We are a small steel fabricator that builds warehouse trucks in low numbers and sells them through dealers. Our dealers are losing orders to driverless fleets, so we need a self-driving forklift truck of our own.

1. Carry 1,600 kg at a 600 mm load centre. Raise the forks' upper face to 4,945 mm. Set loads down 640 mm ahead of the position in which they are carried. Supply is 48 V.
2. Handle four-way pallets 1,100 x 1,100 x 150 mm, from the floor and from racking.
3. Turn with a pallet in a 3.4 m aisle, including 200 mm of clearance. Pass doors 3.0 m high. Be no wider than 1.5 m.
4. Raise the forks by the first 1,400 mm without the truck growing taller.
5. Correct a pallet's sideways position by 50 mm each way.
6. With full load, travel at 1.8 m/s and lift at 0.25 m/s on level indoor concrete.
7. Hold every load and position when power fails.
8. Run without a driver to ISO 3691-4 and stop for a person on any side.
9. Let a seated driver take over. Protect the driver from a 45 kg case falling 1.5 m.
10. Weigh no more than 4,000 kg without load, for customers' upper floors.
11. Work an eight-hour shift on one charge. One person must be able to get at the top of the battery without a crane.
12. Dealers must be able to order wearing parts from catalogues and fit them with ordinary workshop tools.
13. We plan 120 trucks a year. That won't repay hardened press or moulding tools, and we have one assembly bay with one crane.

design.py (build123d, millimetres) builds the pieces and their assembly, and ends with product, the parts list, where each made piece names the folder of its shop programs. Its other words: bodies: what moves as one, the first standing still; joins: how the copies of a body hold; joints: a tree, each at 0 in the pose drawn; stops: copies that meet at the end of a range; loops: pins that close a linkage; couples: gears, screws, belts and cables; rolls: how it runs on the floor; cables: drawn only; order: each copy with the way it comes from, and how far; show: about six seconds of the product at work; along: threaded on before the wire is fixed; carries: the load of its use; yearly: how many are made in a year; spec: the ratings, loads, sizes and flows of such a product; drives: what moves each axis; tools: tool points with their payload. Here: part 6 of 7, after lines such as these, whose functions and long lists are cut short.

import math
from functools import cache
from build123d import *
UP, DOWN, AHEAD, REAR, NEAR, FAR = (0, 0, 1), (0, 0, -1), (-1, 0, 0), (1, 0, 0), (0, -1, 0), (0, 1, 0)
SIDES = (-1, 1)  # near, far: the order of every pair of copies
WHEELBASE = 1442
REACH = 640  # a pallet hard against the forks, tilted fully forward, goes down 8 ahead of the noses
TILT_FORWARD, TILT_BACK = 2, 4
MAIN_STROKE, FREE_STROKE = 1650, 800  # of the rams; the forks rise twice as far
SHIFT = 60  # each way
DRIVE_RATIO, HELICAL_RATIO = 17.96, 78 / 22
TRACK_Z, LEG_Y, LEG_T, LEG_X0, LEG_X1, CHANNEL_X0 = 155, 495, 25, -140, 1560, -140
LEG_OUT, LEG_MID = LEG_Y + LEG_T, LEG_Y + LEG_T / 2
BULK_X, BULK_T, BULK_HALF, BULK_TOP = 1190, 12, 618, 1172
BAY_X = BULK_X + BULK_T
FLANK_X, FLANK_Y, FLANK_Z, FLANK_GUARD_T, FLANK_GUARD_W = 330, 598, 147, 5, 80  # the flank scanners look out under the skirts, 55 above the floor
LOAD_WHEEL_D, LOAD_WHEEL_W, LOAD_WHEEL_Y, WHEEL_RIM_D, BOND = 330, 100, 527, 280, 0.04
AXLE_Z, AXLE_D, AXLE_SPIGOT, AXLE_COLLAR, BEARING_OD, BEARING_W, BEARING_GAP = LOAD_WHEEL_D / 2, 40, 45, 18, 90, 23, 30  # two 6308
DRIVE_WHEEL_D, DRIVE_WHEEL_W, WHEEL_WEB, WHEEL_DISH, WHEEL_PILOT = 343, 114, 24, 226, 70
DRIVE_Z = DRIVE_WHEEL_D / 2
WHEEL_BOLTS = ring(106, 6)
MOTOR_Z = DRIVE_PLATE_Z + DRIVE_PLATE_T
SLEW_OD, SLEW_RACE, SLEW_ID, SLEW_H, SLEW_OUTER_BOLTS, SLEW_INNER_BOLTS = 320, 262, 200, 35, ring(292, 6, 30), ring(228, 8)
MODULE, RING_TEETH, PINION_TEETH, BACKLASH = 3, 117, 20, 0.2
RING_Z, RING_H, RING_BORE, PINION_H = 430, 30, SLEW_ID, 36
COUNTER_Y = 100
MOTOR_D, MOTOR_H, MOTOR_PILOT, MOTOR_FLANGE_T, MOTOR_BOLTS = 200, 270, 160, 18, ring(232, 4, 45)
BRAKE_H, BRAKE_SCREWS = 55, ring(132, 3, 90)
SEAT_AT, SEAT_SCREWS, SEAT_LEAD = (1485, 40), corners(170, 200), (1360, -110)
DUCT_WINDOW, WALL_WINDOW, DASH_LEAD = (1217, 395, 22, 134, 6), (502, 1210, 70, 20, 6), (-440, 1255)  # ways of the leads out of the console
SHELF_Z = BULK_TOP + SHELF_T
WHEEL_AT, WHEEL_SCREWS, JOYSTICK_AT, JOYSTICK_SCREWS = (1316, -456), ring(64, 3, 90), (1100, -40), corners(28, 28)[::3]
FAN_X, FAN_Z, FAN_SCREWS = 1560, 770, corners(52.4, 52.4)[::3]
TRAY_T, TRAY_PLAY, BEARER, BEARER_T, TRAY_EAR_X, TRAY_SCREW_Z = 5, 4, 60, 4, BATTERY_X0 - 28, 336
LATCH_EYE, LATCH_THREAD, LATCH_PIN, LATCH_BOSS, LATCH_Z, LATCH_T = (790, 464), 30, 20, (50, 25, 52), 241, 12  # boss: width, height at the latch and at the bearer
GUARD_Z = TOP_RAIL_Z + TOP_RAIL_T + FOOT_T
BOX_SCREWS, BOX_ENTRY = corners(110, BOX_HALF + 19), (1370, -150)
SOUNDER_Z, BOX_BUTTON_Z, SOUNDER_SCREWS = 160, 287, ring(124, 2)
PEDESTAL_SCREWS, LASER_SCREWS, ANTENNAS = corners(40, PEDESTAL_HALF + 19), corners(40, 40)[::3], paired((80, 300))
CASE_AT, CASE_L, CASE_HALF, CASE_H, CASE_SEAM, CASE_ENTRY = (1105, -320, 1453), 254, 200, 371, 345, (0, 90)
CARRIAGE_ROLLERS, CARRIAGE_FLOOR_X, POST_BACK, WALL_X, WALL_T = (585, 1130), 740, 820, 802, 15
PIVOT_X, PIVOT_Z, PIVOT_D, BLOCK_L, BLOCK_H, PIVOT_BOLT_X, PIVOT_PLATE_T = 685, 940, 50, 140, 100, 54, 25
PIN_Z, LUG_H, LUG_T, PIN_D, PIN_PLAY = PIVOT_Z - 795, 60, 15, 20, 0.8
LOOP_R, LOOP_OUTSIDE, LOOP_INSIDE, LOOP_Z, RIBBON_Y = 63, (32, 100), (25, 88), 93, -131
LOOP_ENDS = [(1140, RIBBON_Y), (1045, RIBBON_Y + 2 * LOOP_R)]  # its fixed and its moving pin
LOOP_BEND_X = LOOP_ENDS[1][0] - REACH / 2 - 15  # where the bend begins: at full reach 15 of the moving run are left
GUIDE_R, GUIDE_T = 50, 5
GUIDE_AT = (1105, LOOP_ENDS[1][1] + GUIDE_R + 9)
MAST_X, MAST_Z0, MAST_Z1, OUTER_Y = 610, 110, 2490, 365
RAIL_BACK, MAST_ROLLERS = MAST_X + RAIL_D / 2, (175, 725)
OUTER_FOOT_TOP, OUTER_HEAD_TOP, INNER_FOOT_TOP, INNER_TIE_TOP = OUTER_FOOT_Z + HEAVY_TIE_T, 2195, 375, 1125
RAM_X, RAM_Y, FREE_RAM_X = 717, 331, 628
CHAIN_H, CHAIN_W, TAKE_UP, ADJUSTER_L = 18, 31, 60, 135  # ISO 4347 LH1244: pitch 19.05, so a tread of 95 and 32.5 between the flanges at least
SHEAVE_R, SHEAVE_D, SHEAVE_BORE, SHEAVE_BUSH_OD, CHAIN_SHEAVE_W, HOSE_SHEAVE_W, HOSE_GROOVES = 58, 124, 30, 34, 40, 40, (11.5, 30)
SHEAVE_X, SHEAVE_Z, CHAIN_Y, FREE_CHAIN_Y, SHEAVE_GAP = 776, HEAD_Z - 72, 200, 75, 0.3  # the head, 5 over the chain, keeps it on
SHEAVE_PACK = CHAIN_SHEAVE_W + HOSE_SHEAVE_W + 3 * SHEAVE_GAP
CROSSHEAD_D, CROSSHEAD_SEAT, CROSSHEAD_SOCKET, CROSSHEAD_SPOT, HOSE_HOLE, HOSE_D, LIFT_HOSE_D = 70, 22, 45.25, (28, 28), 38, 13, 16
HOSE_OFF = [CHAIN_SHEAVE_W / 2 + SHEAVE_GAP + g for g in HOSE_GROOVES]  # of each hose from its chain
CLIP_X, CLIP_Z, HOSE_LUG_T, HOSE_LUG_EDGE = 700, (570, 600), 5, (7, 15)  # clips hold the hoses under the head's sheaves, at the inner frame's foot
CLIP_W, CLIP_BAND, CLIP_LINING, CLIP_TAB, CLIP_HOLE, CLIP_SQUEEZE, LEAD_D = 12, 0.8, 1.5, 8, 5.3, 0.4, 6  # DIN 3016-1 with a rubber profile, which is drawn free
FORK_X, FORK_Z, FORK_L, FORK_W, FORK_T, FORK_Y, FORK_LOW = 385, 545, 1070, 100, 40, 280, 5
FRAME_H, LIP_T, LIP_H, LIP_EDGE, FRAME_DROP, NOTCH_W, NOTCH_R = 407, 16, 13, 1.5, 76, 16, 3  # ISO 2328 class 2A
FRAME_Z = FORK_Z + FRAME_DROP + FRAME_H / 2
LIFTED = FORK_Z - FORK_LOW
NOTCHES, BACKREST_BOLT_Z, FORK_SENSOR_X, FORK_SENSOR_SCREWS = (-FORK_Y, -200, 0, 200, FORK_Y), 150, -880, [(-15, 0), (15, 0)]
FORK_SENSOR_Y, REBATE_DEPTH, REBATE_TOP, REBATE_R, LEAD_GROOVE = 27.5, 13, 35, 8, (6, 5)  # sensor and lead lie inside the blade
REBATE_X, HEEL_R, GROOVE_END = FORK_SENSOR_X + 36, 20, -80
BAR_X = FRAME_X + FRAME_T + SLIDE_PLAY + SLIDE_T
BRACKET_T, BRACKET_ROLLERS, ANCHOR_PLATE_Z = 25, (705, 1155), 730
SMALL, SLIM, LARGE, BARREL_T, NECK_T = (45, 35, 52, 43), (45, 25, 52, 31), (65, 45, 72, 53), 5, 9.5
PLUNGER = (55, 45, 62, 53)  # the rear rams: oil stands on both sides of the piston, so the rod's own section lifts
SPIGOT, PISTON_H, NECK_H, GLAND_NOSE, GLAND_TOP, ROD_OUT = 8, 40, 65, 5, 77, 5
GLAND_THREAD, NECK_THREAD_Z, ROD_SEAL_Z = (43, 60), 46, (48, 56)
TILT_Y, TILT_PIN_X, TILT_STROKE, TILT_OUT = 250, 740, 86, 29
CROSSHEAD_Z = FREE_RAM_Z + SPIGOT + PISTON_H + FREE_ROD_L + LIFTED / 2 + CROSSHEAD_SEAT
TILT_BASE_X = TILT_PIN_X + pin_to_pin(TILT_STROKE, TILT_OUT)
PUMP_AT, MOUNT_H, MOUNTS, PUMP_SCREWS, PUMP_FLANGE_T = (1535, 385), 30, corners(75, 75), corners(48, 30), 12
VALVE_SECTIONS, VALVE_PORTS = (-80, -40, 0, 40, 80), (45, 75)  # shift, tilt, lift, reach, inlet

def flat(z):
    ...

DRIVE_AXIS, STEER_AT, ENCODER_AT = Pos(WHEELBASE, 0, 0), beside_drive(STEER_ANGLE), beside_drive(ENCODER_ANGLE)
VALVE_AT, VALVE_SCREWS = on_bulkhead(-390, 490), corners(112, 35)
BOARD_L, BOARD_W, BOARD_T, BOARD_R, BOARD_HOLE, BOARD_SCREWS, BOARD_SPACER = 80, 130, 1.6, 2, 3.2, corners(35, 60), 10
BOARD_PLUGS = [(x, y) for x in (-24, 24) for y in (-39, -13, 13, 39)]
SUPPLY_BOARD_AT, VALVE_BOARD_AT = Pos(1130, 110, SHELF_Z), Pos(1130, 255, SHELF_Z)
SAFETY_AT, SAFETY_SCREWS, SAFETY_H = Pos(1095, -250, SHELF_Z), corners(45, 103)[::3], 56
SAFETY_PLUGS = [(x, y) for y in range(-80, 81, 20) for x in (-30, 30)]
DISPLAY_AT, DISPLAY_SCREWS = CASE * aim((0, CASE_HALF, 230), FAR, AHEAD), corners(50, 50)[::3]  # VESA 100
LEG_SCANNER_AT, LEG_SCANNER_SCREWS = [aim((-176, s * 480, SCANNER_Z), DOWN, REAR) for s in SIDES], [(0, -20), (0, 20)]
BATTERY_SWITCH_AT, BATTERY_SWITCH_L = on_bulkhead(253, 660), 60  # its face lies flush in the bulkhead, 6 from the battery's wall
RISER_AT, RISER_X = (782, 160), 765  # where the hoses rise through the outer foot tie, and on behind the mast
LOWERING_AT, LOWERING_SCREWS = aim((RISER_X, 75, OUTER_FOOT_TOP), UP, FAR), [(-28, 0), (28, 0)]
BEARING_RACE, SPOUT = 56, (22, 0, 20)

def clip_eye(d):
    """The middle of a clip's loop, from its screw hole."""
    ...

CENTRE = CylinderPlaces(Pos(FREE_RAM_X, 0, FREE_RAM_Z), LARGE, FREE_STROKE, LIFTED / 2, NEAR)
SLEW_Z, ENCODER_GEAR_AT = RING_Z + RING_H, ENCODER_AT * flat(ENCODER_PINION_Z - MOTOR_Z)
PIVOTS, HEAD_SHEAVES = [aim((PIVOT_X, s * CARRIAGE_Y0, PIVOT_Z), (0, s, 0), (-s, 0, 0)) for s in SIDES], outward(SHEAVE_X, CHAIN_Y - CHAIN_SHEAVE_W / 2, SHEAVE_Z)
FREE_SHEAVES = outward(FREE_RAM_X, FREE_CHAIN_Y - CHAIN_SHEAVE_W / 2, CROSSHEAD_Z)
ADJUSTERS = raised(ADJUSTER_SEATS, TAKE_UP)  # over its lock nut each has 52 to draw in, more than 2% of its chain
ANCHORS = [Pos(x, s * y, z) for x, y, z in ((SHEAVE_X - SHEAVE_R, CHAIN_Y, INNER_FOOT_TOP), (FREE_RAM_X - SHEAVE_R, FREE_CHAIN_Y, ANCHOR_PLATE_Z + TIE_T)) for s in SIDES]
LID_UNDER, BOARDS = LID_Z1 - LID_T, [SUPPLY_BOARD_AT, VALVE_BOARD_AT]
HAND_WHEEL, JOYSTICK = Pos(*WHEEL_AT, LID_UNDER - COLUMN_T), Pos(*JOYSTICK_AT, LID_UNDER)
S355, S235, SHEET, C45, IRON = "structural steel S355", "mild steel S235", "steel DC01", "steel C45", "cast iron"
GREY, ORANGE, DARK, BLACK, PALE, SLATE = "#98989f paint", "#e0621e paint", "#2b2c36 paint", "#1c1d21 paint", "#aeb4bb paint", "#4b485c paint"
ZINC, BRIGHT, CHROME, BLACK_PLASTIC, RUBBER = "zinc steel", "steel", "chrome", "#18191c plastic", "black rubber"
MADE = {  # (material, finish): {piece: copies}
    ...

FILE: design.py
    (S355, DARK): {"Far post": 1, "Drive plate": 1, "Base lug": 8, "Rod lug": 8, "Carriage side": 2, "Carriage floor": 1, "Carriage wall": 1, "Hose guide": 1, "Support plate": 1, "Latch plate": 2, "Stabiliser pad": 2,
                   "Flank guard": 2, "Chain glide": 1, "Pivot block": 2, "Outer rail": 2, "Moving rail": 4, "Pivot plate": 2, "Trunnion": 2, "Outer foot tie": 1, "Outer tie": 2, "Outer head tie": 1,
                   "Middle foot tie": 1, "Middle tie": 1, "Mast head": 1, "Head gusset": 2, "Head cheek": 2, "Sheave bracket": 4, "Inner foot tie": 1, "Inner tie": 1, "Inner top tie": 1, "Hose lug": 2},
    (S355, BLACK): {"Near bracket side": 1, "Far bracket side": 1, "Bracket bar": 2, "Anchor plate": 1, "Frame bar": 2, "Frame end": 2, "Shift hook": 4, "Reach barrel": 1, "Tilt barrel": 2,
                    "Shift barrel": 1, "Ram barrel": 2, "Centre barrel": 1, "Cylinder base": 4, "Ram foot": 2, "Centre foot": 1, "Cylinder neck": 4, "Ram neck": 2, "Centre neck": 1},
    (S355, ZINC): {"Track stop": 4, "Scanner bracket": 2, "Axle washer": 2, "Pinion washer": 1, "Chain keeper": 1, "Keeper spacer": 1},
    (SHEET, ZINC): {"Tank strap": 1},
    (C45, CHROME): {"Reach rod": 1, "Tilt rod": 2, "Shift rod": 1, "Ram rod": 2, "Centre rod": 1},
    (C45, BRIGHT): {"Axle spacer": 2, "Ring gear": 1, "Chain sheave": 4},
    ("alloy steel 42CrMo4", BRIGHT): {"Steering pinion": 1, "Base pin": 4, "Rod pin": 4, "Sheave pin": 2, "Crosshead": 1},
    (IRON, BLACK): {"Load wheel hub": 2, "Drive wheel centre": 1},
    (IRON, IRON): {"Gland": 3, "Shift gland": 1, "Ram gland": 2, "Centre gland": 1, "Piston": 3, "Shift piston": 1, "Ram piston": 2, "Centre piston": 1},
    ("acetal (POM)", BLACK_PLASTIC): {"Hose sheave": 4, "Slide strip": 2, "Encoder pinion": 1},
    ("ABS", BLACK_PLASTIC): {"Console lid": 1},
    ("PC", "clear"): {"Mast screen": 1},
    ("HDPE", "#e6e4da plastic"): {"Oil tank": 1},
    ("rubber NR", RUBBER): {"Floor mat": 1},
    ("FR4", "green"): {"Supply board": 1, "Valve board": 1},
}

# Screws are class 8.8, pivot bolts 10.9. Those in the wheels, the drive unit, the pump set, the cylinders, the mast and its screen go in with thread locker, port studs with sealant.
STANDARD = {  # standard part: {piece: copies}
    "ISO4017 M6x12": {"Cheek bolt": 2}, "ISO4017 M8x20": {"Seat bolt": 4}, "ISO4017 M10x25": {"Bumper bolt": 4},
    "ISO4017 M12x25": {"Tray bolt": 2, "Guard bolt": 8}, "ISO4017 M12x30": {"Axle bolt": 2, "Backrest bolt": 4}, "ISO4017 M12x40": {"Pad bolt": 2}, "ISO4017 M12x45": {"Wheel bolt": 6},
    "ISO4017 M12x50": {"Drive plate bolt": 6, "Slewing bolt": 6}, "ISO4017 M12x60": {"Ram foot bolt": 2}, "ISO4017 M12x70": {"Centre foot bolt": 1},
    "ISO4017 M16x60": {"Hook bolt": 8}, "ISO4017 M16x70": {"Ram head bolt": 2}, "ISO4017 M16x130": {"Pivot bolt": 4},
    "ISO4762 M3x6": {"Board screw": 8}, "ISO4762 M4x10": {"Encoder pinion screw": 1}, "ISO4762 M4x40": {"Shift sensor screw": 2},
    "ISO4762 M6x12": {"Side edge screw": 8, "Bumper edge screw": 4}, "ISO4762 M6x25": {"Hub screw": 1}, "ISO4762 M6x65": {"Brake screw": 3},
    "ISO4762 M8x20": {"Pinion screw": 1, "Encoder screw": 2, "Pump motor screw": 4, "Valve screw": 4}, "ISO4762 M8x25": {"Pump screw": 4}, "ISO4762 M8x30": {"Gearmotor screw": 4},
    "ISO4762 M8x75": {"Lowering valve screw": 2}, "ISO4762 M10x40": {"Stop screw": 8, "Motor screw": 4}, "ISO4762 M10x70": {"Gearbox screw": 8},
    "ISO4762 M16x50": {"Piston screw": 7}, "ISO4762 M16x130": {"Crosshead screw": 1},
    "ISO7380 M4x10": {"Display screw": 2, "Fan screw": 2}, "ISO7380 M4x20": {"Fork sensor screw": 4, "Monitor screw": 2},
    "ISO7380 M5x10": {"Box door screw": 8, "Case door screw": 8, "Mirror screw": 2, "Router screw": 2, "Sounder screw": 2, "Fuse holder screw": 2, "Chain bracket screw": 4, "Clip screw": 4},
    "ISO7380 M5x12": {"Flank scanner screw": 4, "Tilt sensor screw": 2, "Camera screw": 2, "Dash screw": 2, "Lamp screw": 4, "Laser screw": 2, "Unit screw": 8, "Computer screw": 2, "Selector screw": 2,
                      "Zone lamp screw": 4},
    "ISO7380 M5x16": {"Column screw": 3, "Leg scanner screw": 4}, "ISO7380 M6x10": {"Roof box screw": 4, "Switchgear screw": 6},
    "ISO7380 M6x12": {"Rear scanner screw": 2, "Strap screw": 2, "Panel screw": 14, "Wing screw": 2, "Pedal screw": 4, "Hanger screw": 4, "Pedestal screw": 4, "Fuse door screw": 4},
    "ISO7380 M6x16": {"Draw-wire screw": 6, "Floor screw": 4, "Seat plate screw": 4, "Lid screw": 7, "Socket screw": 2, "Case screw": 4, "Scanner bracket screw": 4},
    "ISO7380 M6x20": {"Inverter screw": 8, "Cheek screw": 6, "Screen screw": 6}, "ISO7380 M6x25": {"Charger screw": 2},
    "ISO7380 M8x16": {"Nose screw": 6, "Shelf screw": 4}, "ISO7380 M8x20": {"Support screw": 4, "Battery screw": 4},
    "ISO10642 M6x20": {"Slide screw": 6}, "ISO4032 M16": {"Anchor nut": 8}, "ISO4035 M16": {"Anchor lock nut": 8},
    "ISO7089 M6": {"Lid washer": 7}, "ORING 42x3": {"Gland O-ring": 4}, "ORING 52x3": {"Ram O-ring": 2}, "ORING 62x3": {"Centre O-ring": 1},
}

PITCH = {3: 0.5, 4: 0.7, 5: 0.8, 6: 1, 8: 1.25, 10: 1.5, 12: 1.75, 14: 1.5, 16: 2, 22: 1, 30: 1.5, 52: 2, 62: 2, 72: 2}
AXIS = [(0, 0)]


def tapped(d, points, z0, z1, male=False):
    return [{"male": male, "d": d, "pitch": PITCH[d], "from": [x, y, z0], "to": [x, y, z1]} for x, y in points]


def stud(d, z0, z1):
    return tapped(d, AXIS, z0, z1, True)


def unit(copies, grams, finish, *threads, **words):
    return {"copies": copies, "grams": grams, "finish": finish, **({"threads": sum(threads, [])} if threads else {}), **words}


def weld_nuts(copies, d):
    return unit(copies, {5: 1.5, 6: 2.3}[d], BRIGHT, tapped(d, AXIS, 0, d - 1), material=S235)


FORK_THREADS = tapped(4, [(FORK_SENSOR_X + x, FORK_SENSOR_Y) for x, _ in FORK_SENSOR_SCREWS], FORK_W - REBATE_DEPTH, FORK_W - REBATE_DEPTH - 14) + [
    {"male": False, "d": 12, "pitch": PITCH[12], **{end: [FORK_T + LIP_T / 2, FRAME_DROP + FRAME_H + z, FORK_W / 2] for end, z in (("from", 40), ("to", 0))}}]
SEAL, NBR = dict(material="TPU"), dict(material="rubber NBR")
BOUGHT = {  # what is ordered: {piece: unit}
    "ball bearing 6308-2RS, 40 x 90 x 23": {"Bearing inner ring": unit(4, 210, BRIGHT), "Bearing outer ring": unit(4, 420, BRIGHT)},
    "spherical plain bearing GE 50 ES-2RS, 50 x 75 x 35": {"Pivot inner ring": unit(2, 290, BRIGHT), "Pivot outer ring": unit(2, 270, BRIGHT)},
    "combined roller bearing 88.8 x 30 on its weld-on stud 60, pilot 20, with adjustable side roller": {"Roller hub": unit(16, 900, BRIGHT, material=S355), "Roller tyre": unit(16, 760, BRIGHT)},
    "PTFE-lined wrapped bush 30 x 34 x 40": {"Sheave bush": unit(4, 60, "bronze")},
    "cast polyurethane tread 330 x 100, 92 Shore A": {"Load tyre": unit(2, 2900, "#a23c2a plastic", **SEAL)},
    "cast polyurethane tread 343 x 114, 92 Shore A": {"Drive tyre": unit(1, 4200, "#a23c2a plastic", **SEAL)},
    "four-point slewing ball bearing 200 x 320, sealed": {"Slewing outer ring": unit(1, 7000, BRIGHT, tapped(12, SLEW_OUTER_BOLTS, SLEW_H, SLEW_H - 28)), "Slewing inner ring": unit(1, 5800, BRIGHT)},
    "helical-bevel drive gearbox 17.96:1, 1200 N m": {
        "Gearbox case": unit(1, 29000, DARK, tapped(10, SLEW_INNER_BOLTS, RING_Z, RING_Z - 18)), "Gearbox input": unit(1, 750, BRIGHT), "Gearbox countershaft": unit(1, 4800, BRIGHT),
        "Gearbox output": unit(1, 9000, BRIGHT, tapped(12, WHEEL_BOLTS, WHEEL_WEB / 2, WHEEL_WEB / 2 + 26))},
    "induction motor 48 V 6.4 kW 2000 rpm with sensor bearing and two-channel safety encoder": {"Traction motor": unit(1, 33000, "aluminium", tapped(6, BRAKE_SCREWS, MOTOR_H, MOTOR_H - 16)), "Traction rotor": unit(1, 15000, BRIGHT)},
    "spring-applied brake 24 V 40 W 60 N m": {"Brake magnet": unit(1, 5200, ZINC), "Brake disc": unit(1, 500, DARK)},
    "steering motor 48 V 600 W with planetary gearbox 25.83:1, spring-applied brake 48 V 4 N m and encoder": {
        "Steering gearmotor": unit(1, 12000, "aluminium"), "Steering shaft": unit(1, 500, BRIGHT, tapped(8, AXIS, RING_Z - 2 - MOTOR_Z, RING_Z + 18 - MOTOR_Z))},
    "absolute multi-turn encoder 24 V CANopen Safety, shaft with collar, keyway and end thread": {"Steering encoder": unit(1, 600, "aluminium"), "Encoder shaft": unit(1, 60, BRIGHT, tapped(4, AXIS, 0, 12))},
    "parallel key DIN 6885 A 3 x 3 x 16": {"Encoder key": unit(1, 1, BRIGHT)}, "wide washer DIN 522 4.3 x 20 x 1.25": {"Encoder washer": unit(1, 3, ZINC, material=S235)},
    "parallel key DIN 6885 A 6 x 6 x 28": {"Key": unit(1, 8, BRIGHT)},
    "induction pump motor 48 V 9 kW": {"Pump motor": unit(1, 46000, "aluminium", tapped(8, PUMP_SCREWS, 0, 20))},
    "gear pump 16 ml 210 bar": {"Gear pump": unit(1, 4200, "aluminium")},
    "four-section proportional valve block 24 V 40 l/min, pressure-compensated, with relief valve 175 bar": {"Valve block": unit(1, 14000, BLACK)},
    "lowering flow regulator 40 l/min with pressure sensor 24 V CANopen": {"Lowering valve": unit(1, 1800, ZINC)},
    "tank-top return filter 25 micron with drop tube": {"Return filter": unit(1, 680, BLACK_PLASTIC)},
    "tank grommet NBR 56 x 5": {"Filter seal": unit(1, 8, RUBBER, **NBR)}, "tank grommet NBR 46 x 5": {"Outlet seal": unit(1, 6, RUBBER, **NBR)},
    "filler breather cap": {"Filler cap": unit(1, 60, "#c0281e plastic")},
    "suction strainer with tank outlet": {"Suction strainer": unit(1, 250, ZINC)},
    "rubber-metal mount 40 x 30 M8": {"Rubber mount": unit(4, 70, RUBBER, stud(8, 0, -10), tapped(8, AXIS, MOUNT_H, MOUNT_H - 12))},
    "rubber buffer 36 x 20 M8": {"Buffer": unit(2, 40, RUBBER, stud(8, 0, -10))},
    "end bracket, with its energy chain 25 x 88, R63, 21 links of 46": {"Chain bracket": unit(2, 65, BLACK_PLASTIC, material="PA6-GF30")},
    "stud elbow M14 x 1.5 taper, 24 degree cone": {"Port elbow": unit(6, 70, ZINC, stud(14, 0, -8))},
    "stud elbow M14 x 1.5 taper with hose-burst insert": {"Burst valve": unit(3, 85, ZINC, stud(14, 0, -8))},
    "grease nipple DIN 71412 A M6": {"Grease nipple": unit(10, 3, ZINC, stud(6, 0, -5.5))},
    "bonded seal washer M16, steel with NBR lip": {"Bonded seal": unit(5, 3, ZINC, material=S235)},
    "two-way stud fitting M14 x 1.5 taper, 24 degree cones": {"Port tee": unit(2, 85, ZINC, stud(14, 0, -8))},
    "sintered breather plug M14 x 1.5": {"Breather": unit(1, 18, "brass", stud(14, 0, -8))},
    "bleed valve M14 x 1.5 taper, 350 bar": {"Bleed valve": unit(2, 25, ZINC, stud(14, 0, -8))},
    "rod end with spherical bearing 20, M16": {"Rod end": unit(4, 340, ZINC, stud(16, 0, -28))},
    "leaf-chain anchor bolt M16 x 85 for LH1244": {"Chain anchor": unit(4, 250, ZINC, stud(16, -10, -85))},
    "leaf-chain anchor bolt M16 x 135 for LH1244": {"Chain adjuster": unit(4, 325, ZINC, stud(16, 0, -ADJUSTER_L))},
    "forged fork ISO 2328 class 2A, 100 x 40 x 1070, 1000 kg at 600, with sensor pocket": {
        "Fork": unit(2, 47000, BLACK, FORK_THREADS, material="alloy steel 42CrMo4")},
    "double-acting compact piston seal with guide rings 45 x 35 x 16.4, 350 bar": {"Piston seal": unit(4, 15, RUBBER, **NBR)},
    "double-acting compact piston seal with guide rings 65 x 49 x 20.5, 350 bar": {"Centre piston seal": unit(1, 38, RUBBER, **NBR)},
    "bronze-filled PTFE guide strip 9.5 x 1.5, 166 long": {"Guide ring": unit(2, 7, "#6b5a3c plastic", material="PTFE", flexible=True)},
    "rod seal 35 x 43 x 8": {"Rod seal": unit(3, 4, RUBBER, **SEAL)}, "rod seal 25 x 31 x 8": {"Shift rod seal": unit(1, 3, RUBBER, **SEAL)},
    "rod seal 45 x 53 x 8": {"Ram rod seal": unit(2, 5, RUBBER, **SEAL), "Centre rod seal": unit(1, 5, RUBBER, **SEAL)},
    "wiper seal ISO 6195 A 35 x 43 x 5/8": {"Wiper": unit(3, 3, RUBBER, **SEAL)}, "wiper seal ISO 6195 A 25 x 33 x 5/8": {"Shift wiper": unit(1, 2, RUBBER, **SEAL)},
    "wiper seal ISO 6195 A 45 x 53 x 5/8": {"Ram wiper": unit(2, 4, RUBBER, **SEAL), "Centre wiper": unit(1, 4, RUBBER, **SEAL)},
    "retaining clip DIN 471 20 x 1.2": {"Base pin clip": unit(4, 1.3, "blackened steel", material="spring steel", flexible=True), "Rod pin clip": unit(4, 1.3, "blackened steel", material="spring steel", flexible=True)},
    "retaining clip DIN 471 30 x 1.5": {"Sheave clip": unit(4, 3.3, "blackened steel", material="spring steel", flexible=True)},
    "index plunger M12, pin 8": {"Fork latch": unit(2, 70, ZINC, stud(12, 0, -38))},
    "index plunger M30 x 1.5, hardened pin 20, with rest position": {"Tray latch": unit(2, 480, ZINC, stud(LATCH_THREAD, 0, 1 - LATCH_BOSS[1] - TRAY_T))},
    "slotted shim M8, 22 x 22, stacked to suit": {"Battery shim": unit(4, 10, ZINC, material=S235)},
    "inductive safety switch M30 x 1.5, flush, 10 mm, 24 V, two channels": {"Battery switch": unit(1, 170, ZINC, stud(30, -BULK_T, BATTERY_SWITCH_L - BULK_T))},
    "lock nut M30 x 1.5": {"Switch nut": unit(1, 16, ZINC, tapped(30, AXIS, 0, 5))},
    "large washer ISO 7093 M6": {"Screen washer": unit(6, 2.8, ZINC, material=S235)},
    "lead-acid traction cell 4 PzS 620, 2 V": {"Cell": unit(24, 36000, BLACK_PLASTIC)},
    "battery connector DIN 43589 size 320, 400 A": {"Battery socket": unit(1, 500, BLACK_PLASTIC), "Battery plug": unit(1, 500, "#d8d8d8 plastic")},
    "battery monitor 48 V with fused leads": {"Battery monitor": unit(1, 150, "#27558f plastic")},
    "charging contact block 48 V 200 A with its own sealed contactor, coil 24 V": {"Charging block": unit(1, 750, BLACK_PLASTIC)},
    "electrolyte level lamp 48 V, M16": {"Level lamp": unit(1, 30, "#e8e8e8 plastic", stud(16, 0, -11))},
    "fuse 400 A 80 V in its holder": {"Main fuse": unit(1, 250, BLACK_PLASTIC)},
    "fuse 250 A 80 V in its holder": {"Charge fuse": unit(1, 250, BLACK_PLASTIC)},
    "insulated terminal post M10, 400 A": {"Minus post": unit(1, 90, BLACK_PLASTIC, stud(8, 0, -8))},
    "two-way fuse holder 80 V, 15 A and 50 A": {"Branch fuses": unit(1, 120, BLACK_PLASTIC)},
    "sealed key switch 22 mm 48 V 16 A": {"Key switch": unit(1, 70, BLACK_PLASTIC, stud(22, 0, -18))},
    "fan 119 x 119 x 38, 48 V 6 W": {"Fan": unit(1, 330, BLACK_PLASTIC, tapped(4, FAN_SCREWS, 0, 10))},
    "sealed contactor 48 V 400 A, 1200 A for 30 s, coil 24 V, with mirror contact": {"Contactor": unit(1, 900, BLACK_PLASTIC)},
    "motor inverter 48 V 450 A CANopen with two-channel safe torque off and precharge": {"Inverter": unit(2, 3600, "aluminium")},
    "steering controller 48 V 50 A CANopen with brake output": {"Steering controller": unit(1, 1100, "aluminium")},
    "isolated converter 48 V to 24 V 400 W": {"Converter": unit(1, 900, "aluminium")},
    "fanless guidance computer 24 V 60 W": {"Computer": unit(1, 2600, DARK)},
    "safety controller 24 V 10 W, PL d, with speed monitor, relay outputs and CANopen Safety": {"Safety controller": unit(1, 1100, "#d8b410 plastic")},
    "5G router 24 V 8 W": {"Router": unit(1, 450, DARK)},
    "inertial measuring unit 24 V CANopen": {"Inertial unit": unit(1, 90, "aluminium")},
    "touch display 8 inch 24 V, VESA 100": {"Display": unit(1, 1100, BLACK_PLASTIC, tapped(4, DISPLAY_SCREWS, 0, 10))},
    "draw-wire encoder 2 m 24 V CANopen Safety, side outlet": {"Draw-wire encoder": unit(2, 550, "aluminium")},
    "draw-wire encoder 2 m 24 V CANopen Safety, top outlet": {"Lift encoder": unit(1, 550, "aluminium")},
    "360 degree navigation laser scanner 24 V": {"Navigation laser": unit(1, 900, SLATE, tapped(5, LASER_SCREWS, 0, 12)), "Laser head": unit(1, 600, "#e8742a plastic")},
    "safety laser scanner 24 V, 3 m field, 8 field sets": {name: unit(2, 600, BLACK_PLASTIC, tapped(5, LEG_SCANNER_SCREWS, 0, 12)) for name in ("Leg scanner", "Flank scanner")},
    "safety laser scanner 24 V, 5 m field, 8 field sets": {"Rear scanner": unit(1, 1100, "#4a1c20 plastic")},
    "3D pallet camera 24 V": {"Pallet camera": unit(1, 250, BLACK_PLASTIC)},
    "laser distance sensor 24 V, 40 to 200 mm, analogue": {"Shift sensor": unit(1, 45, BLACK_PLASTIC)},
    "inclination sensor 24 V CANopen": {"Tilt sensor": unit(1, 90, "aluminium")},
    "photoelectric sensor 24 V": {"Fork sensor": unit(2, 20, BLACK_PLASTIC)},
    "pressure-sensitive safety edge 36 x 25": {"Side edge": unit(2, 800, "#4c4c50 plastic")},
    "pressure-sensitive safety bumper 62 x 25": {"Bumper edge": unit(1, 2600, "#5c5658 plastic")},
    "LED tower lamp 24 V 5 W, amber": {"Lamp base": unit(2, 300, "#d8d8d8 plastic", tapped(52, AXIS, 150, 138)), "Lamp lens": unit(2, 250, "#ff8a14 plastic", stud(52, 150, 140))},
    "LED zone lamp 24 V 6 W": {"Zone lamp": unit(2, 220, "#2a2838 plastic")},
    "voice sounder 24 V 10 W": {"Sounder": unit(1, 450, BLACK_PLASTIC, tapped(5, SOUNDER_SCREWS, 0, -8))},
    "emergency stop button 22 mm, two channels": {"Stop button": unit(3, 60, "#c0281e plastic", stud(22, 0, -18))},
    "lit push button 22 mm 24 V": {"Reset button": unit(1, 40, "#d8d8d8 plastic", stud(22, 0, -18))},
    "pilot lamp 22 mm 24 V, white": {"Status lamp": unit(1, 30, "#d8d8d8 plastic", stud(22, 0, -18))},
    "two-channel selector switch 24 V in its box": {"Selector": unit(1, 220, "#98989f plastic")},
    "5G puck antenna, M22": {"Antenna": unit(2, 110, BLACK_PLASTIC, stud(22, 0, -18))},
    "rubber grommet 80 x 3": {"Case grommet": unit(1, 12, RUBBER, material="rubber")}, "rubber grommet 50 x 6": {"Roof grommet": unit(1, 8, RUBBER, material="rubber")},
    "rubber grommet 20 x 6": {"Seat grommet": unit(1, 3, RUBBER, material="rubber"), "Skirt grommet": unit(1, 3, RUBBER, material="rubber")},
    "rubber grommet 20 x 3": {"Laser grommet": unit(1, 2, RUBBER, material="rubber")}, "split rubber bush 38 x 40 for two hoses": {"Hose bush": unit(2, 30, RUBBER, material="rubber")},
    "split rubber bush 38 x 50 for two hoses": {"Head hose bush": unit(2, 37, RUBBER, material="rubber")},
    "rubber-lined P-clip DIN 3016 16 x 12": {"Lift hose clip": unit(1, 9, ZINC)}, "rubber-lined P-clip DIN 3016 13 x 12": {"Shift hose clip": unit(2, 8, ZINC)},
    "rubber-lined P-clip DIN 3016 6 x 12": {"Lead clip": unit(1, 5, ZINC)},
    "rubber grommet strip for 12 plate": {"Hose grommet": unit(1, 25, RUBBER, material="rubber"), "Power grommet": unit(1, 10, RUBBER, material="rubber")},
    "rubber grommet strip for 15 plate": {"Rail grommet": unit(1, 14, RUBBER, material="rubber")}, "rubber grommet strip for 6 plate": {"Board grommet": unit(1, 9, RUBBER, material="rubber")},
    "rubber grommet strip for 4 plate": {"Duct grommet": unit(1, 11, RUBBER, material="rubber"), "Wall grommet": unit(1, 6, RUBBER, material="rubber")},
    "rubber grommet 20 x 4": {"Dash grommet": unit(1, 2, RUBBER, material="rubber")},
    "rubber grommet 14 x 12": {"Battery grommet": unit(1, 2, RUBBER, material="rubber")}, "blind rubber grommet 100 x 6": {"Hatch plug": unit(1, 45, RUBBER, material="rubber")},
    "weld nut DIN 929 M6": {"Cheek nut": weld_nuts(6, 6), "Fuse door nut": weld_nuts(4, 6), "Shelf nut": weld_nuts(8, 6), "Box nut": weld_nuts(8, 6)},
    "weld nut DIN 929 M5": {"Unit nut": weld_nuts(10, 5), "Door nut": weld_nuts(16, 5)},
    "rubber grommet 20 x 12": {"Bulkhead grommet": unit(2, 4, RUBBER, material="rubber")}, "rubber grommet 16 x 5": {"Post grommet": unit(1, 2, RUBBER, material="rubber")},
    "panel nut M22 x 1": {"Panel nut": unit(8, 4, BLACK_PLASTIC, tapped(22, AXIS, 0, 5))},
    "hexagon spacer M3 x 10": {"Board spacer": unit(8, 2, "brass", stud(3, 0, -6), tapped(3, AXIS, BOARD_SPACER, BOARD_SPACER - 7.5))},
    "hexagon spacer M6 x 116": {"Lid spacer": unit(6, 130, ZINC, stud(6, 0, -10), tapped(6, AXIS, LID_UNDER - SHELF_Z, LID_UNDER - SHELF_Z - 15))},
    "hexagon spacer M6 x 165": {"Dash spacer": unit(1, 185, ZINC, stud(6, 0, -10), tapped(6, AXIS, LID_UNDER - GUARD_Z, LID_UNDER - GUARD_Z - 15))},
    "driver's seat with switch and slide rails": {"Seat": unit(1, 16000, "#15181a plastic", tapped(8, SEAT_SCREWS, 0, 16))},
    "electronic pedal 24 V": {"Pedal": unit(2, 600, BLACK_PLASTIC)},
    "steer-by-wire sensor 24 V with friction brake": {"Steering sensor": unit(1, 600, BLACK_PLASTIC, tapped(5, WHEEL_SCREWS, 0, -10)), "Steering spindle": unit(1, 100, BRIGHT, tapped(6, AXIS, 55.1, 37.1))},
    "steering wheel 200 with knob": {"Steering wheel": unit(1, 500, BLACK_PLASTIC)},
    "four-axis joystick 24 V CANopen": {"Joystick": unit(1, 450, BLACK_PLASTIC, tapped(5, JOYSTICK_SCREWS, 0, -10))},
    "convex mirror 190": {"Mirror": unit(1, 400, "#1e2230 plastic")},
    "plastic pallet 1100 x 1100": {"Pallet": unit(1, 18000, "#1478c4 plastic", prop=True)},
    "cartons in stretch film": {"Cartons": unit(1, 120000, "#a08a78 paint", prop=True)},
}

PLANNED = {"Gland": stud(SMALL[2], *GLAND_THREAD), "Shift gland": stud(SLIM[2], *GLAND_THREAD), "Ram gland": stud(PLUNGER[2], *GLAND_THREAD), "Centre gland": stud(LARGE[2], *GLAND_THREAD),
           "Cylinder neck": tapped(SMALL[2], AXIS, NECK_H, NECK_THREAD_Z), "Ram neck": tapped(PLUNGER[2], AXIS, NECK_H, NECK_THREAD_Z), "Centre neck": tapped(LARGE[2], AXIS, NECK_H, NECK_THREAD_Z)}
FOLDER = {"Base lug": "lug", "Rod lug": "lug"}
PIECES, COUNT = {}, {}
for (material, finish), group in MADE.items():
    for name, COUNT[name] in group.items():
        PIECES[name] = {"folder": FOLDER.get(name, name.lower().replace(" ", "_")), "material": material, "finish": finish, **({"threads": PLANNED[name]} if name in PLANNED else {})}
for standard, group in STANDARD.items():
    for name, COUNT[name] in group.items():
        PIECES[name] = {"bought": standard}
for ordered, group in BOUGHT.items():
    for name, words in group.items():
        COUNT[name] = words.pop("copies")
        PIECES[name] = {"bought": ordered, **words}


def every(names):
    """Copies from a list such as "Gland, Piston-3, Base lug-3:6"."""
    copies = []
    for entry in names.split(", "):
        name, _, numbers = entry.rpartition("-") if entry[-1].isdigit() else (entry, "", f"1:{COUNT[entry]}")
        first, _, last = numbers.partition(":")
        copies += [f"{name}-{k}" for k in range(int(first), int(last or first) + 1)]
    return copies


# ---------------------------------------------------------------- bodies and joins


PORTS = {1: "Port elbow-1:2", 2: "Port elbow-3:4", 3: "Port tee", 4: "Port elbow-5:6"}


def for_rod(k, part):
    """The part of the k-th cylinder that depends on its rod; the fourth, the shift cylinder, has the slim one."""
    return f"Shift {part.lower()}-1" if k == 4 else f"{part}-{k - (k > 4)}"


def barrel_parts(k, barrel_copy, base):
    return f"{barrel_copy}, {base}, Cylinder neck-{k}, Gland O-ring-{k}, {PORTS[k]}, " + ", ".join(for_rod(k, part) for part in ("Gland", "Rod seal", "Wiper"))


def rod_parts(k, rod_copy):
    return f"{rod_copy}, {for_rod(k, 'Piston')}, Piston seal-{k}, Bonded seal-{k}, Piston screw-{k}, Rod end-{k}"


def roller_parts(first):
    return ", ".join(f"Roller {part}-{first}:{first + 3}" for part in ("hub", "tyre"))


def anchor_parts(first):
    return ", ".join(f"{part}-{first}:{first + 1}" for part in ("Chain anchor", "Anchor nut", "Anchor lock nut"))


def adjuster_parts(first):
    return f"Chain adjuster-{first}:{first + 1}, " + ", ".join(f"{part}-{first + 4}:{first + 5}" for part in ("Anchor nut", "Anchor lock nut"))


CYLINDERS = {1: ("Reach barrel-1", "Cylinder base-1", "Reach rod-1"), 2: ("Tilt barrel-1", "Cylinder base-2", "Tilt rod-1"), 3: ("Tilt barrel-2", "Cylinder base-3", "Tilt rod-2"),
             4: ("Shift barrel-1", "Cylinder base-4", "Shift rod-1")}
BARREL, ROD = {k: barrel_parts(k, *c[:2]) for k, c in CYLINDERS.items()}, {k: rod_parts(k, c[2]) for k, c in CYLINDERS.items()}

BODIES = {name: every(parts) for name, parts in {
    "chassis": "Base plate, Bulkhead",
    "steering head": "Slewing inner ring, Gearbox screw, Ring gear, Gearbox case",
    "drive wheel": "Gearbox output, Drive wheel centre, Drive tyre, Wheel bolt",
    "countershaft": "Gearbox countershaft",
    "traction rotor": "Traction rotor, Gearbox input, Brake disc",
    "steering pinion": "Steering shaft, Key, Steering pinion, Pinion washer, Pinion screw",
    "encoder pinion": "Encoder shaft, Encoder key, Encoder pinion, Encoder washer, Encoder pinion screw",
    "near load wheel": "Load wheel hub-1, Load tyre-1, Bearing outer ring-1, Bearing outer ring-3",
    "far load wheel": "Load wheel hub-2, Load tyre-2, Bearing outer ring-2, Bearing outer ring-4",
    "hand wheel": "Steering spindle, Steering wheel, Hub screw",
    "carriage": "Carriage side, Carriage floor, Carriage wall, Hose guide, Chain glide, Chain bracket-2, Chain bracket screw-3:4, Support plate, Support screw, Latch plate, Pivot block, Pivot outer ring, Grease nipple-1:2, Pivot bolt, "
                f"Base lug-3:6, Base pin-2:3, Base pin clip-2:3, Rod lug-1:2, Rod pin-1, Rod pin clip-1, {roller_parts(1)}, {ROD[1]}",
    "near tilt barrel": BARREL[2], "far tilt barrel": BARREL[3], "near tilt rod": ROD[2], "far tilt rod": ROD[3],
    "outer frame": "Outer rail, Pivot plate, Trunnion, Pivot inner ring, Outer foot tie, Outer tie, Outer head tie, Rod lug-3:6, Rod pin-2:3, Rod pin clip-2:3, Ram foot bolt, Head hose bush, Lowering valve, Lowering valve screw, "
                   f"Lift encoder, Draw-wire screw-3:4, Tilt sensor, Tilt sensor screw, Mast screen, Screen washer, Screen screw, {adjuster_parts(1)}, "
                   "Ram barrel, Ram foot, Ram neck, Ram gland, Ram O-ring, Ram rod seal, Ram wiper, Burst valve-1:2, Bleed valve",
    "middle frame": f"Moving rail-1:2, Middle foot tie, Middle tie, Mast head, Head gusset, Head cheek, Sheave bracket, Sheave pin, Ram head bolt, Sheave clip-1:2, {roller_parts(5)}, "
                    "Ram rod, Ram piston, Guide ring, Piston screw-5:6",
    "inner frame": "Moving rail-3:4, Inner foot tie, Inner tie, Inner top tie, Track stop-3:4, Stop screw-5:8, Draw-wire encoder-2, Draw-wire screw-5:6, Centre barrel, Centre foot, Centre neck, Centre gland, Centre O-ring, "
                   f"Centre rod seal, Centre wiper, Burst valve-3, Breather, Centre foot bolt, Hose bush, Hose lug, Lift hose clip, Shift hose clip, Lead clip, Clip screw, {anchor_parts(1)}, {adjuster_parts(3)}, {roller_parts(9)}",
    "crosshead": "Centre rod, Centre piston, Centre piston seal, Bonded seal-5, Piston screw-7, Crosshead, Keeper spacer, Chain keeper, Crosshead screw, Sheave clip-3:4",
    **{f"chain sheave {k}": f"Chain sheave-{k}, Sheave bush-{k}" for k in range(1, 5)}, **{f"hose sheave {k}": f"Hose sheave-{k}" for k in range(1, 5)},
    "lift bracket": f"Near bracket side, Far bracket side, Bracket bar, Anchor plate, Slide strip, Slide screw, Base lug-7:8, Base pin-4, Base pin clip-4, {anchor_parts(3)}, {roller_parts(13)}, {BARREL[4]}",
    "fork frame": "Frame bar, Frame end, Shift hook, Hook bolt, Grease nipple-3:10, Fork, Fork latch, Fork sensor, Fork sensor screw, Shift sensor, Shift sensor screw, Pallet camera, Camera screw, Backrest hoop, Backrest bar, Backrest slat, Backrest bolt, "
                  f"Rod lug-7:8, Rod pin-4, Rod pin clip-4, {ROD[4]}, Pallet, Cartons",  # the pallet only lies on the forks, and lands 80 before they are down
}.items()}


def joined(how, *pairs):
    """Each pair is two lists: of one length, copy to copy; else each to each."""
    joins = []
    for first, second in pairs:
        a, b = every(first), every(second)
        joins += [[x, y, how] for x, y in (zip(a, b) if len(a) == len(b) else ((x, y) for x in a for y in b))]
    return joins


DOORS = every("Roof box door, Case door")
JOINS = joined(
    "weld",
    ("Bulkhead, Leg plate, Rear skirt, Drive web, Lower post, Base lug-1:2", "Base plate"), ("Leg plate, Leg channel, Drive ledge, Top rail, Back board, Floor ledge, Seat ledge, Oil shelf, Cable duct, Hose trough", "Bulkhead"),
    ("Leg channel", "Leg plate"), ("Stub axle", "Leg plate"), ("Leg toe", "Leg plate"), ("Leg toe", "Leg channel"), ("Flank guard", "Leg plate"),
    ("Side skirt", "Leg plate"), ("Lower post", "Leg plate"), ("Side skirt, Deck rim", "Rear skirt"), ("Drive ledge", "Drive web"),
    ("Oil shelf", "Drive web-2, Leg plate-2"), ("Top rail", "Lower post"), ("Toe board, Back board", "Lower post"), ("Toe board, Back board", "Top rail"), ("Tray stop", "Leg plate"), ("Short stanchion, Tall stanchion", "Deck rim"),
    ("Near nose wall, Far nose wall", "Nose top"), ("Wheel arch", "Nose top"), ("Bumper carrier", "Bumper deck"), ("Cheek lug", "Near cheek, Far cheek"),
    ("Battery bearer, Tray guide, Latch boss", "Battery tray"), ("Latch boss", "Battery bearer-1"), ("Battery wall, Battery floor", "Battery end"), ("Battery wall", "Battery floor"),
    ("Near post, Far post", "Guard foot"), ("Near post, Far post, Roof front, Roof bar", "Roof hoop"), ("Near post, Far post, Roof hoop, Roof front, Roof bar, Grab handle", "Roof plate"),
    ("Grab handle", "Near post"), ("Column bracket", "Guard foot-1"), ("Hanger flange, Hanger socket", "Hanger tube"), ("Hanger socket", "Hanger flange-2"), ("Case floor", "Computer case"),
    ("Carriage side", "Carriage floor"), ("Carriage side", "Carriage wall"), ("Latch plate", "Carriage side"), ("Hose guide, Chain glide, Base lug-3:6, Rod lug-1:2", "Carriage floor"), ("Roller hub-1:4", "Carriage side, Carriage side"),
    ("Outer foot tie, Outer tie, Outer head tie", "Outer rail"), ("Pivot plate", "Outer rail"), ("Trunnion", "Pivot plate"), ("Rod lug-3:6", "Outer foot tie"),
    ("Middle foot tie, Middle tie, Mast head", "Moving rail-1:2"), ("Head gusset, Head cheek, Sheave bracket", "Mast head"), ("Head gusset", "Moving rail-1:2"), ("Inner foot tie, Inner tie, Inner top tie", "Moving rail-3:4"), ("Hose lug", "Moving rail-3:4"),
    ("Roller hub-5:12", "Moving rail-1:2, Moving rail-1:2, Moving rail-3:4, Moving rail-3:4"), ("Roller hub-13:16", "Near bracket side, Far bracket side, Near bracket side, Far bracket side"),
    ("Bracket bar, Anchor plate", "Near bracket side, Far bracket side"), ("Base lug-7:8", "Far bracket side"), ("Frame end", "Frame bar-1"), ("Frame end", "Frame bar-2"), ("Rod lug-7:8", "Frame end-1"),
    ("Backrest bar, Backrest slat", "Backrest hoop"), ("Backrest slat", "Backrest bar"),
    *[(barrel_copy, f"{base}, Cylinder neck-{k}") for k, (barrel_copy, base, _) in CYLINDERS.items()], ("Ram barrel", "Ram foot"), ("Ram barrel", "Ram neck"), ("Centre barrel", "Centre foot, Centre neck"),
    ("Cheek nut-1:3", "Near cheek"), ("Cheek nut-4:6, Fuse door nut", "Far cheek"), ("Shelf hanger, Shelf nut, Unit nut-1:8", "Console shelf"), ("Unit nut-9:10", "Case floor"), ("Box nut-1:4", "Roof box"), ("Box nut-5:8", "Computer case"),
    *[(f"Door nut-{4 * k + 1}:{4 * k + 4}", door) for k, door in enumerate(DOORS)],
) + joined(
    "press", ("Pivot outer ring", "Pivot block"), ("Pivot inner ring", "Trunnion"), ("Sheave bush", "Chain sheave"),
    ("Bearing outer ring", "Load wheel hub, Load wheel hub"), ("Filter seal, Outlet seal", "Oil tank"), ("Head hose bush", "Outer head tie"), ("Hose bush", "Inner tie"),
) + joined(
    "clamp", ("Sheave clip-3:4", "Crosshead"),  # each clip springs into its groove
) + joined(
    "snap", ("Filler cap", "Oil tank"), ("Return filter, Suction strainer", "Filter seal, Outlet seal"),
) + joined(
    "glue", ("Floor mat", "Floor plate"), ("Load tyre", "Load wheel hub"), ("Drive tyre", "Drive wheel centre"),  # a wheel maker casts each tread on its primed rim
) + joined("rests", ("Cell", "Battery floor"), ("Cartons", "Pallet"))


# ---------------------------------------------------------------- motion


def joint(name, kind, parent, child, at, axis, travel=None, **words):
    return {"name": name, "type": kind, "on": parent, "moves": child, "at": list(at), "axis": list(axis), **({"range": list(travel)} if travel else {}), **words}


SIDE_NAMES = dict(zip(SIDES, ("near", "far")))
SHEAVES = [(f"{kind} sheave {k + 1}", ("middle frame", "crosshead")[k // 2], (at * flat(z)).position)
           for kind, z in (("chain", CHAIN_SHEAVE_W / 2), ("hose", SHEAVE_PACK - HOSE_SHEAVE_W / 2)) for k, at in enumerate(HEAD_SHEAVES + FREE_SHEAVES)]
JOINTS = [
    joint("steer", "hinge", "chassis", "steering head", (WHEELBASE, 0, SLEW_Z + SLEW_H / 2), UP),
    joint("traction", "hinge", "steering head", "drive wheel", (WHEELBASE, 0, DRIVE_Z), FAR),
    joint("countershaft", "hinge", "steering head", "countershaft", (WHEELBASE, COUNTER_Y, 330), UP),
    joint("traction rotor", "hinge", "steering head", "traction rotor", (WHEELBASE, 0, 420), UP),
    joint("steering pinion", "hinge", "chassis", "steering pinion", STEER_AT.position, UP),
    joint("encoder pinion", "hinge", "chassis", "encoder pinion", ENCODER_AT.position, UP),
    *[joint(f"{side} load wheel", "hinge", "chassis", f"{side} load wheel", (0, s * (LOAD_WHEEL_Y + LOAD_WHEEL_W / 2), AXLE_Z), FAR) for s, side in SIDE_NAMES.items()],
    joint("hand wheel", "hinge", "chassis", "hand wheel", HAND_WHEEL.position, UP, holds_by=["Steering sensor-1", "Steering spindle-1"]),
    joint("reach", "slide", "chassis", "carriage", (sum(CARRIAGE_ROLLERS) / 2, 0, TRACK_Z), AHEAD, (0, REACH)),
    joint("tilt", "hinge", "carriage", "outer frame", (PIVOT_X, 0, PIVOT_Z), FAR, (-TILT_FORWARD, TILT_BACK)),
    *[joint(f"{side} tilt barrel", "hinge", "carriage", f"{side} tilt barrel", (TILT_BASE_X, s * TILT_Y, PIN_Z), FAR) for s, side in SIDE_NAMES.items()],
    *[joint(f"{side} tilt rod", "slide", f"{side} tilt barrel", f"{side} tilt rod", (TILT_BASE_X - 200, s * TILT_Y, PIN_Z), AHEAD, (-TILT_OUT, TILT_STROKE - TILT_OUT)) for s, side in SIDE_NAMES.items()],
    joint("lift", "slide", "outer frame", "middle frame", (MAST_X, 0, sum(MAST_ROLLERS) / 2), UP, (0, MAIN_STROKE)),
    joint("inner lift", "slide", "middle frame", "inner frame", (MAST_X, 0, sum(MAST_ROLLERS) / 2), UP, (0, MAIN_STROKE)),
    joint("free lift", "slide", "inner frame", "lift bracket", (MAST_X, 0, sum(BRACKET_ROLLERS) / 2), UP, (-LIFTED, 2 * FREE_STROKE - LIFTED), after={"reach": REACH}),  # the pallet goes down ahead of the legs
    joint("centre ram", "slide", "inner frame", "crosshead", CENTRE.neck.position, UP, (-LIFTED / 2, FREE_STROKE - LIFTED / 2)),
    joint("side shift", "slide", "lift bracket", "fork frame", (BAR_X, 0, FRAME_Z), FAR, (-SHIFT, SHIFT)),
    *[joint(name, "hinge", carrier, name, at, FAR) for name, carrier, at in SHEAVES],  # idlers
]
STOPS_AT = [("reach", 0, "Carriage side-1, Buffer-1"), ("reach", REACH, "Roller tyre-1, Track stop-1"), ("lift", 0, "Ram piston-1, Ram foot-1"), ("lift", MAIN_STROKE, "Ram piston-1, Ram gland-1"),
            ("free lift", -LIFTED, "Centre piston, Centre foot"), ("free lift", 2 * FREE_STROKE - LIFTED, "Roller tyre-15, Track stop-3"),
            ("side shift", -SHIFT, "Shift piston, Shift gland"), ("side shift", SHIFT, "Shift piston, Cylinder base-4")]
COUPLES = [
    {"follows": "steering pinion", "drive": "steer", "ratio": -RING_TEETH / PINION_TEETH, "between": ["Steering pinion-1", "Ring gear-1"]},
    {"follows": "encoder pinion", "drive": "steer", "ratio": -RING_TEETH / PINION_TEETH, "between": ["Encoder pinion-1", "Ring gear-1"]},
    {"follows": "countershaft", "drive": "traction", "ratio": DRIVE_RATIO / HELICAL_RATIO, "between": ["Gearbox countershaft-1", "Gearbox output-1"], "unit": True},
    {"follows": "traction rotor", "drive": "countershaft", "ratio": -HELICAL_RATIO, "between": ["Gearbox input-1", "Gearbox countershaft-1"], "unit": True},
    {"follows": "inner lift", "drive": "lift", "ratio": 1, "cable": True},
    {"follows": "centre ram", "drive": "free lift", "ratio": 0.5, "cable": True},
]

RELIEF, WORKING = 17.5, 16  # N/mm2; with friction, the rated load asks 12 of the centre ram and 15 of the rear rams, and the centre ram's hose loses 1.1 at most, so the free lift runs first


def cylinder_drive(name, barrel_copy, rod_copy, area, speed):
    """Load-holding valves, not a brake, hold each cylinder without power"""
    return {"joint": name, "by": [barrel_copy, rod_copy], "rated": round(area * WORKING, -2), "peak": round(area * RELIEF, -2), "speed": speed, "brake": True}


BORE_AREA, RING_AREA = math.pi / 4 * SMALL[0] ** 2, math.pi / 4 * (SMALL[0] ** 2 - SMALL[1] ** 2)
DRIVES = [
    {"joint": "traction", "by": ["Traction motor-1", "Traction rotor-1"], "rated": 520, "peak": 1200, "speed": 668, "brake": True, "with": "steer"},
    {"joint": "steer", "by": ["Steering gearmotor-1", "Steering shaft-1"], "rated": 310, "peak": 760, "speed": 90, "brake": True},
    cylinder_drive("reach", "Reach barrel-1", "Reach rod-1", RING_AREA, 150),
    *[cylinder_drive(f"{side} tilt rod", f"Tilt barrel-{k + 1}", f"Tilt rod-{k + 1}", BORE_AREA, 20) for k, side in enumerate(SIDE_NAMES.values())],  # the load bears on the bore side
    cylinder_drive("lift", "Ram barrel-1", "Ram rod-1", 2 * math.pi / 4 * PLUNGER[1] ** 2, 150),  # both rear rams together; one is named
    cylinder_drive("free lift", "Centre barrel-1", "Centre rod-1", math.pi / 4 * LARGE[0] ** 2 / 2, 300),  # through the chains, 2:1
    cylinder_drive("side shift", "Shift barrel-1", "Shift rod-1", math.pi / 4 * (SLIM[0] ** 2 - SLIM[1] ** 2), 50),  # the slides, greased by eight nipples, ask 12 to 14 kN under the rated load
]


# ---------------------------------------------------------------- chains, hoses and cables


def cable(d, finish, *way, bend=None):
    """Straight runs with rounded corners; a corner may name its own radius. A body's name holds for the points that follow it; the way starts on the chassis."""
    body, bodies, points, radii = "chassis", [], [], []
    for item in way:
        if isinstance(item, str):
            body = item
        else:
            x, y, z, *radius = item
            bodies.append(body)
            points.append(Vector(x, y, z))
            radii.append(radius[0] if radius else bend or 3.5 * d)
    legs = [b - a for a, b in zip(points, points[1:])]
    wants = [0, *[r * math.tan(math.radians(a.get_angle(b)) / 2) for r, a, b in zip(radii[1:], legs, legs[1:])], 0]
    shares = [min(1, leg.length / max(a + b, 1e-6)) for leg, a, b in zip(legs, wants, wants[1:])]
    cuts = [want * min(shares[max(k - 1, 0):k + 1]) for k, want in enumerate(wants)]
    through = []
    for k, leg in enumerate(legs):
        heading = leg.normalized()
        for end, at in ((k, points[k] + heading * cuts[k]), (k + 1, points[k + 1] - heading * cuts[k + 1])):
            if through and math.dist(through[-1][1], tuple(at)) < 2:
                through.pop()
            through.append([bodies[end], [round(v, 1) for v in at], [round(v, 3) for v in heading]])
    return {"d": d, "finish": finish, "through": through}


def hose(*way, d=HOSE_D, **words):
    """Thermoplastic, 210 bar; the usual one has an 8 bore, the lift hoses 10."""
    return cable(d, RUBBER, *way, **words)


def lead(*way, d=LEAD_D, **words):
    return cable(d, "#2a2a2e plastic", *way, **words)


def power(*way, d=14):
    return cable(d, "#d8d8d4 plastic", *way, bend=3.2 * d)


def spout(place, out=0, way=REAR):
    """The mouth of a port fitting, or a point so far in front of it."""
    return (place * Pos(Vector(way) * (SPOUT[0] + out) + Vector(0, 0, SPOUT[2]))).position


def over_head(y):
    return ["middle frame", (SHEAVE_X + SHEAVE_R, y, SHEAVE_Z + SHEAVE_R), (SHEAVE_X - SHEAVE_R, y, SHEAVE_Z + SHEAVE_R), "inner frame"]


def over_crosshead(y):
    return ["crosshead", (FREE_RAM_X + SHEAVE_R, y, CROSSHEAD_Z + SHEAVE_R), (FREE_RAM_X - SHEAVE_R, y, CROSSHEAD_Z + SHEAVE_R), "lift bracket"]


def up_the_mast(y, x=RISER_X):
    """Clear of the battery's top edge when the mast tilts back."""
    return [(x, y, 1000), (SHEAVE_X + SHEAVE_R, y, 1200), (SHEAVE_X + SHEAVE_R, y, OUTER_HEAD_TOP)]


def round_inner_foot(clip, d, y_up, z):
    """Down through its clip, and round in front of the chain's anchor."""
    x, y, _ = (clip * Pos(clip_eye(d))).position
    return [(x, y, CLIP_Z[1] + CLIP_W), (x, y, 548), (692, y, 490), (692, y, z), (692, y_up, z), (692, y_up, 600), (FREE_RAM_X + SHEAVE_R, y_up, 800), (FREE_RAM_X + SHEAVE_R, y_up, INNER_TIE_TOP + 25)]


def in_chain(z):
    """Along the energy chain, between its brackets."""
    (x0, y0), (x1, y1), apex = *LOOP_ENDS, LOOP_BEND_X - LOOP_R
    return [(x0 - 10, y0, z), (x0 - 60, y0, z), "carriage", (apex, y0, z, LOOP_R), (apex, y1, z, LOOP_R), (x1 - 10, y1, z)]


def ribbon(z):
    """From the bulkhead's window through the energy chain, and on to the guide on the reach carriage."""
    r = GUIDE_R + 9
    return [*in_chain(z)[1:-1], (GUIDE_AT[0] + r, GUIDE_AT[1] - r, z, r)]


def from_valve(section, port, z):
    x, y = BAY_X + VALVE_PORTS[port], VALVE_AT.position.Y + VALVE_SECTIONS[section]
    return [(x, y, VALVE_AT.position.Z - 64), (x, y, z)]


def to_carriage(section, port, z):
    """It passes over the reach encoder's wire before it sinks to its lane."""
    start = from_valve(section, port, z + 36)
    x = start[0][0]
    return [*start, (x, -320, z + 36), (x, -220, z), (x, RIBBON_Y, z), *ribbon(z)]


def off_guide(z):
    r = GUIDE_R + 9
    return (GUIDE_AT[0] + r, GUIDE_AT[1] + r, z, r)


def riser(y, z):
    return [off_guide(z), (990, off_guide(z)[1], z), "outer frame", (870, y, z), (RISER_AT[0], y, z), (RISER_AT[0], y, 295), (RISER_X, y, 370)]


def along_fork(y):
    """Down the shank, and in the groove of the blade's side to the sensor."""
    z = FORK_Z + FORK_SENSOR_Y
    return [(411, y - 3, z), (FORK_X + GROOVE_END, y - 3, z), (FORK_X + GROOVE_END - 40, y + 2.8, z), (FORK_X + FORK_SENSOR_X + 24, y + 3, z)]


def socket(board, k, height=0):
    """Over the k-th plug of a board."""
    return (board * Pos(*BOARD_PLUGS[k], BOARD_SPACER + BOARD_T + height)).position


def down_duct(slot, z, over):
    """In single file through the shelf's floor, down to the height z."""
    x, y = DUCT_WINDOW[0], DUCT_SLOTS[slot]
    return [(x, y, over), (x, y, z)]


def from_board(k, slot, z, board=SUPPLY_BOARD_AT):
    """From a plug, along the back of the shelf and down the duct."""
    top = socket(board, k, 72 + 2 * k)
    return [socket(board, k), top, (1170, DUCT_SLOTS[slot], top.Z), *down_duct(slot, z, top.Z)]


def terminal(k, height=0):
    """Over the k-th plug of the safety controller."""
    return (SAFETY_AT * Pos(*SAFETY_PLUGS[k], SAFETY_H + height)).position


def along_shelf(k, y):
    """From a plug of the safety controller, along the back of the shelf."""
    top, x = terminal(k, 40 - 14 * (k % 2)), 1244 - 8 * (k // 2)
    return [terminal(k), top, (x, top.Y, top.Z), (x, y, top.Z)]


def from_safety(k, slot, z):
    return [*along_shelf(k, DUCT_SLOTS[slot]), *down_duct(slot, z, 1205)]


def between_inverters(k, slot, z, y):
    """From the safety controller down the duct, and down the bulkhead to the legs' height."""
    return [*from_safety(k, slot, z), (1212, 300, z), (1212, y, z), (1212, y, 275)]


def to_flank(s):
    """Forward under a side skirt, along the leg plate."""
    return [(1215, s * 545, 230), (1150, s * (LEG_OUT + 4), 230), (500, s * (LEG_OUT + 4), 230), (420, s * FLANK_Y, FLANK_Z - 25), (FLANK_X + 32, s * FLANK_Y, FLANK_Z - 25)]


def up_rail(k):
    """From the switchgear bay, through the top rail and the shelf's rear wall."""
    x, y, z = 1253 + 7 * k, 475 + 8 * k, WALL_WINDOW[1]
    return [(x, 533, 1070), (x, 533, 1140), (x + 18, y, z), (1190, y, z)]


def to_switchgear(k, lane):
    """From a plug of the safety controller, down through the top rail."""
    way = up_rail(lane)[::-1]
    lead_in = along_shelf(k, way[0][1])
    return [*lead_in, (lead_in[-1][0], *way[0][1:]), *way[1:]]


def from_case(start, k):
    """From a unit in the computer case, out through its top to the roof's underside."""
    x, y = CASE_AT[0] - 22 + 11 * (k % 5), CASE_AT[1] + CASE_ENTRY[1] - 6 + 14 * (k // 5)
    return [start, (start[0], start[1], 1640), (x, y, 1760), (x, y, 2066 - 8 * (k % 3))]


def down_far_post(start, k):
    y, z = 527 - 10 * k, WALL_WINDOW[1]
    return [*from_case(start, k), (1165 - 12 * k, 480, 2066 - 8 * k), (1296, 562 - 14 * k, 2020), (1296, 562 - 14 * k, 1330), (1296, y, z), (1205, y, z), (1185, 470 + 12 * k, 1250), (1150, 470 + 12 * k, 1280)]


def into_roof_box(start, k, z):
    way, (x, y) = from_case(start, k), (BOX_ENTRY[0] - 12 + 8 * (k % 4), BOX_ENTRY[1])
    return [*way, (1140, y + 6 * (k % 4) - 9, way[-1][2]), (x, y, way[-1][2]), (x, y, z)]


OUT_Y, IN_Y = [CHAIN_Y + off for off in HOSE_OFF], [FREE_CHAIN_Y + off for off in HOSE_OFF]
LOWERING, OVER_LOOP_Z, DUCT_SLOTS = LOWERING_AT.position, 212, [DUCT_WINDOW[1] + 9 * (k - 6.5) for k in range(14)]
CHAINS = [
    *[cable(CHAIN_H, "blackened steel", "outer frame", ADJUSTERS[k].position + (0, 0, 31), *over_head(s * CHAIN_Y), ANCHORS[k].position + (0, 0, 31), bend=SHEAVE_R) for k, s in enumerate(SIDES)],
    *[cable(CHAIN_H, "blackened steel", "inner frame", ADJUSTERS[k + 2].position + (0, 0, 31), *over_crosshead(s * FREE_CHAIN_Y), ANCHORS[k + 2].position + (0, 0, 31), bend=SHEAVE_R) for k, s in enumerate(SIDES)],
    *[cable(6, BLACK_PLASTIC, *in_chain(LOOP_Z + z)) for z in (3, LOOP_OUTSIDE[1] - 3)],
]
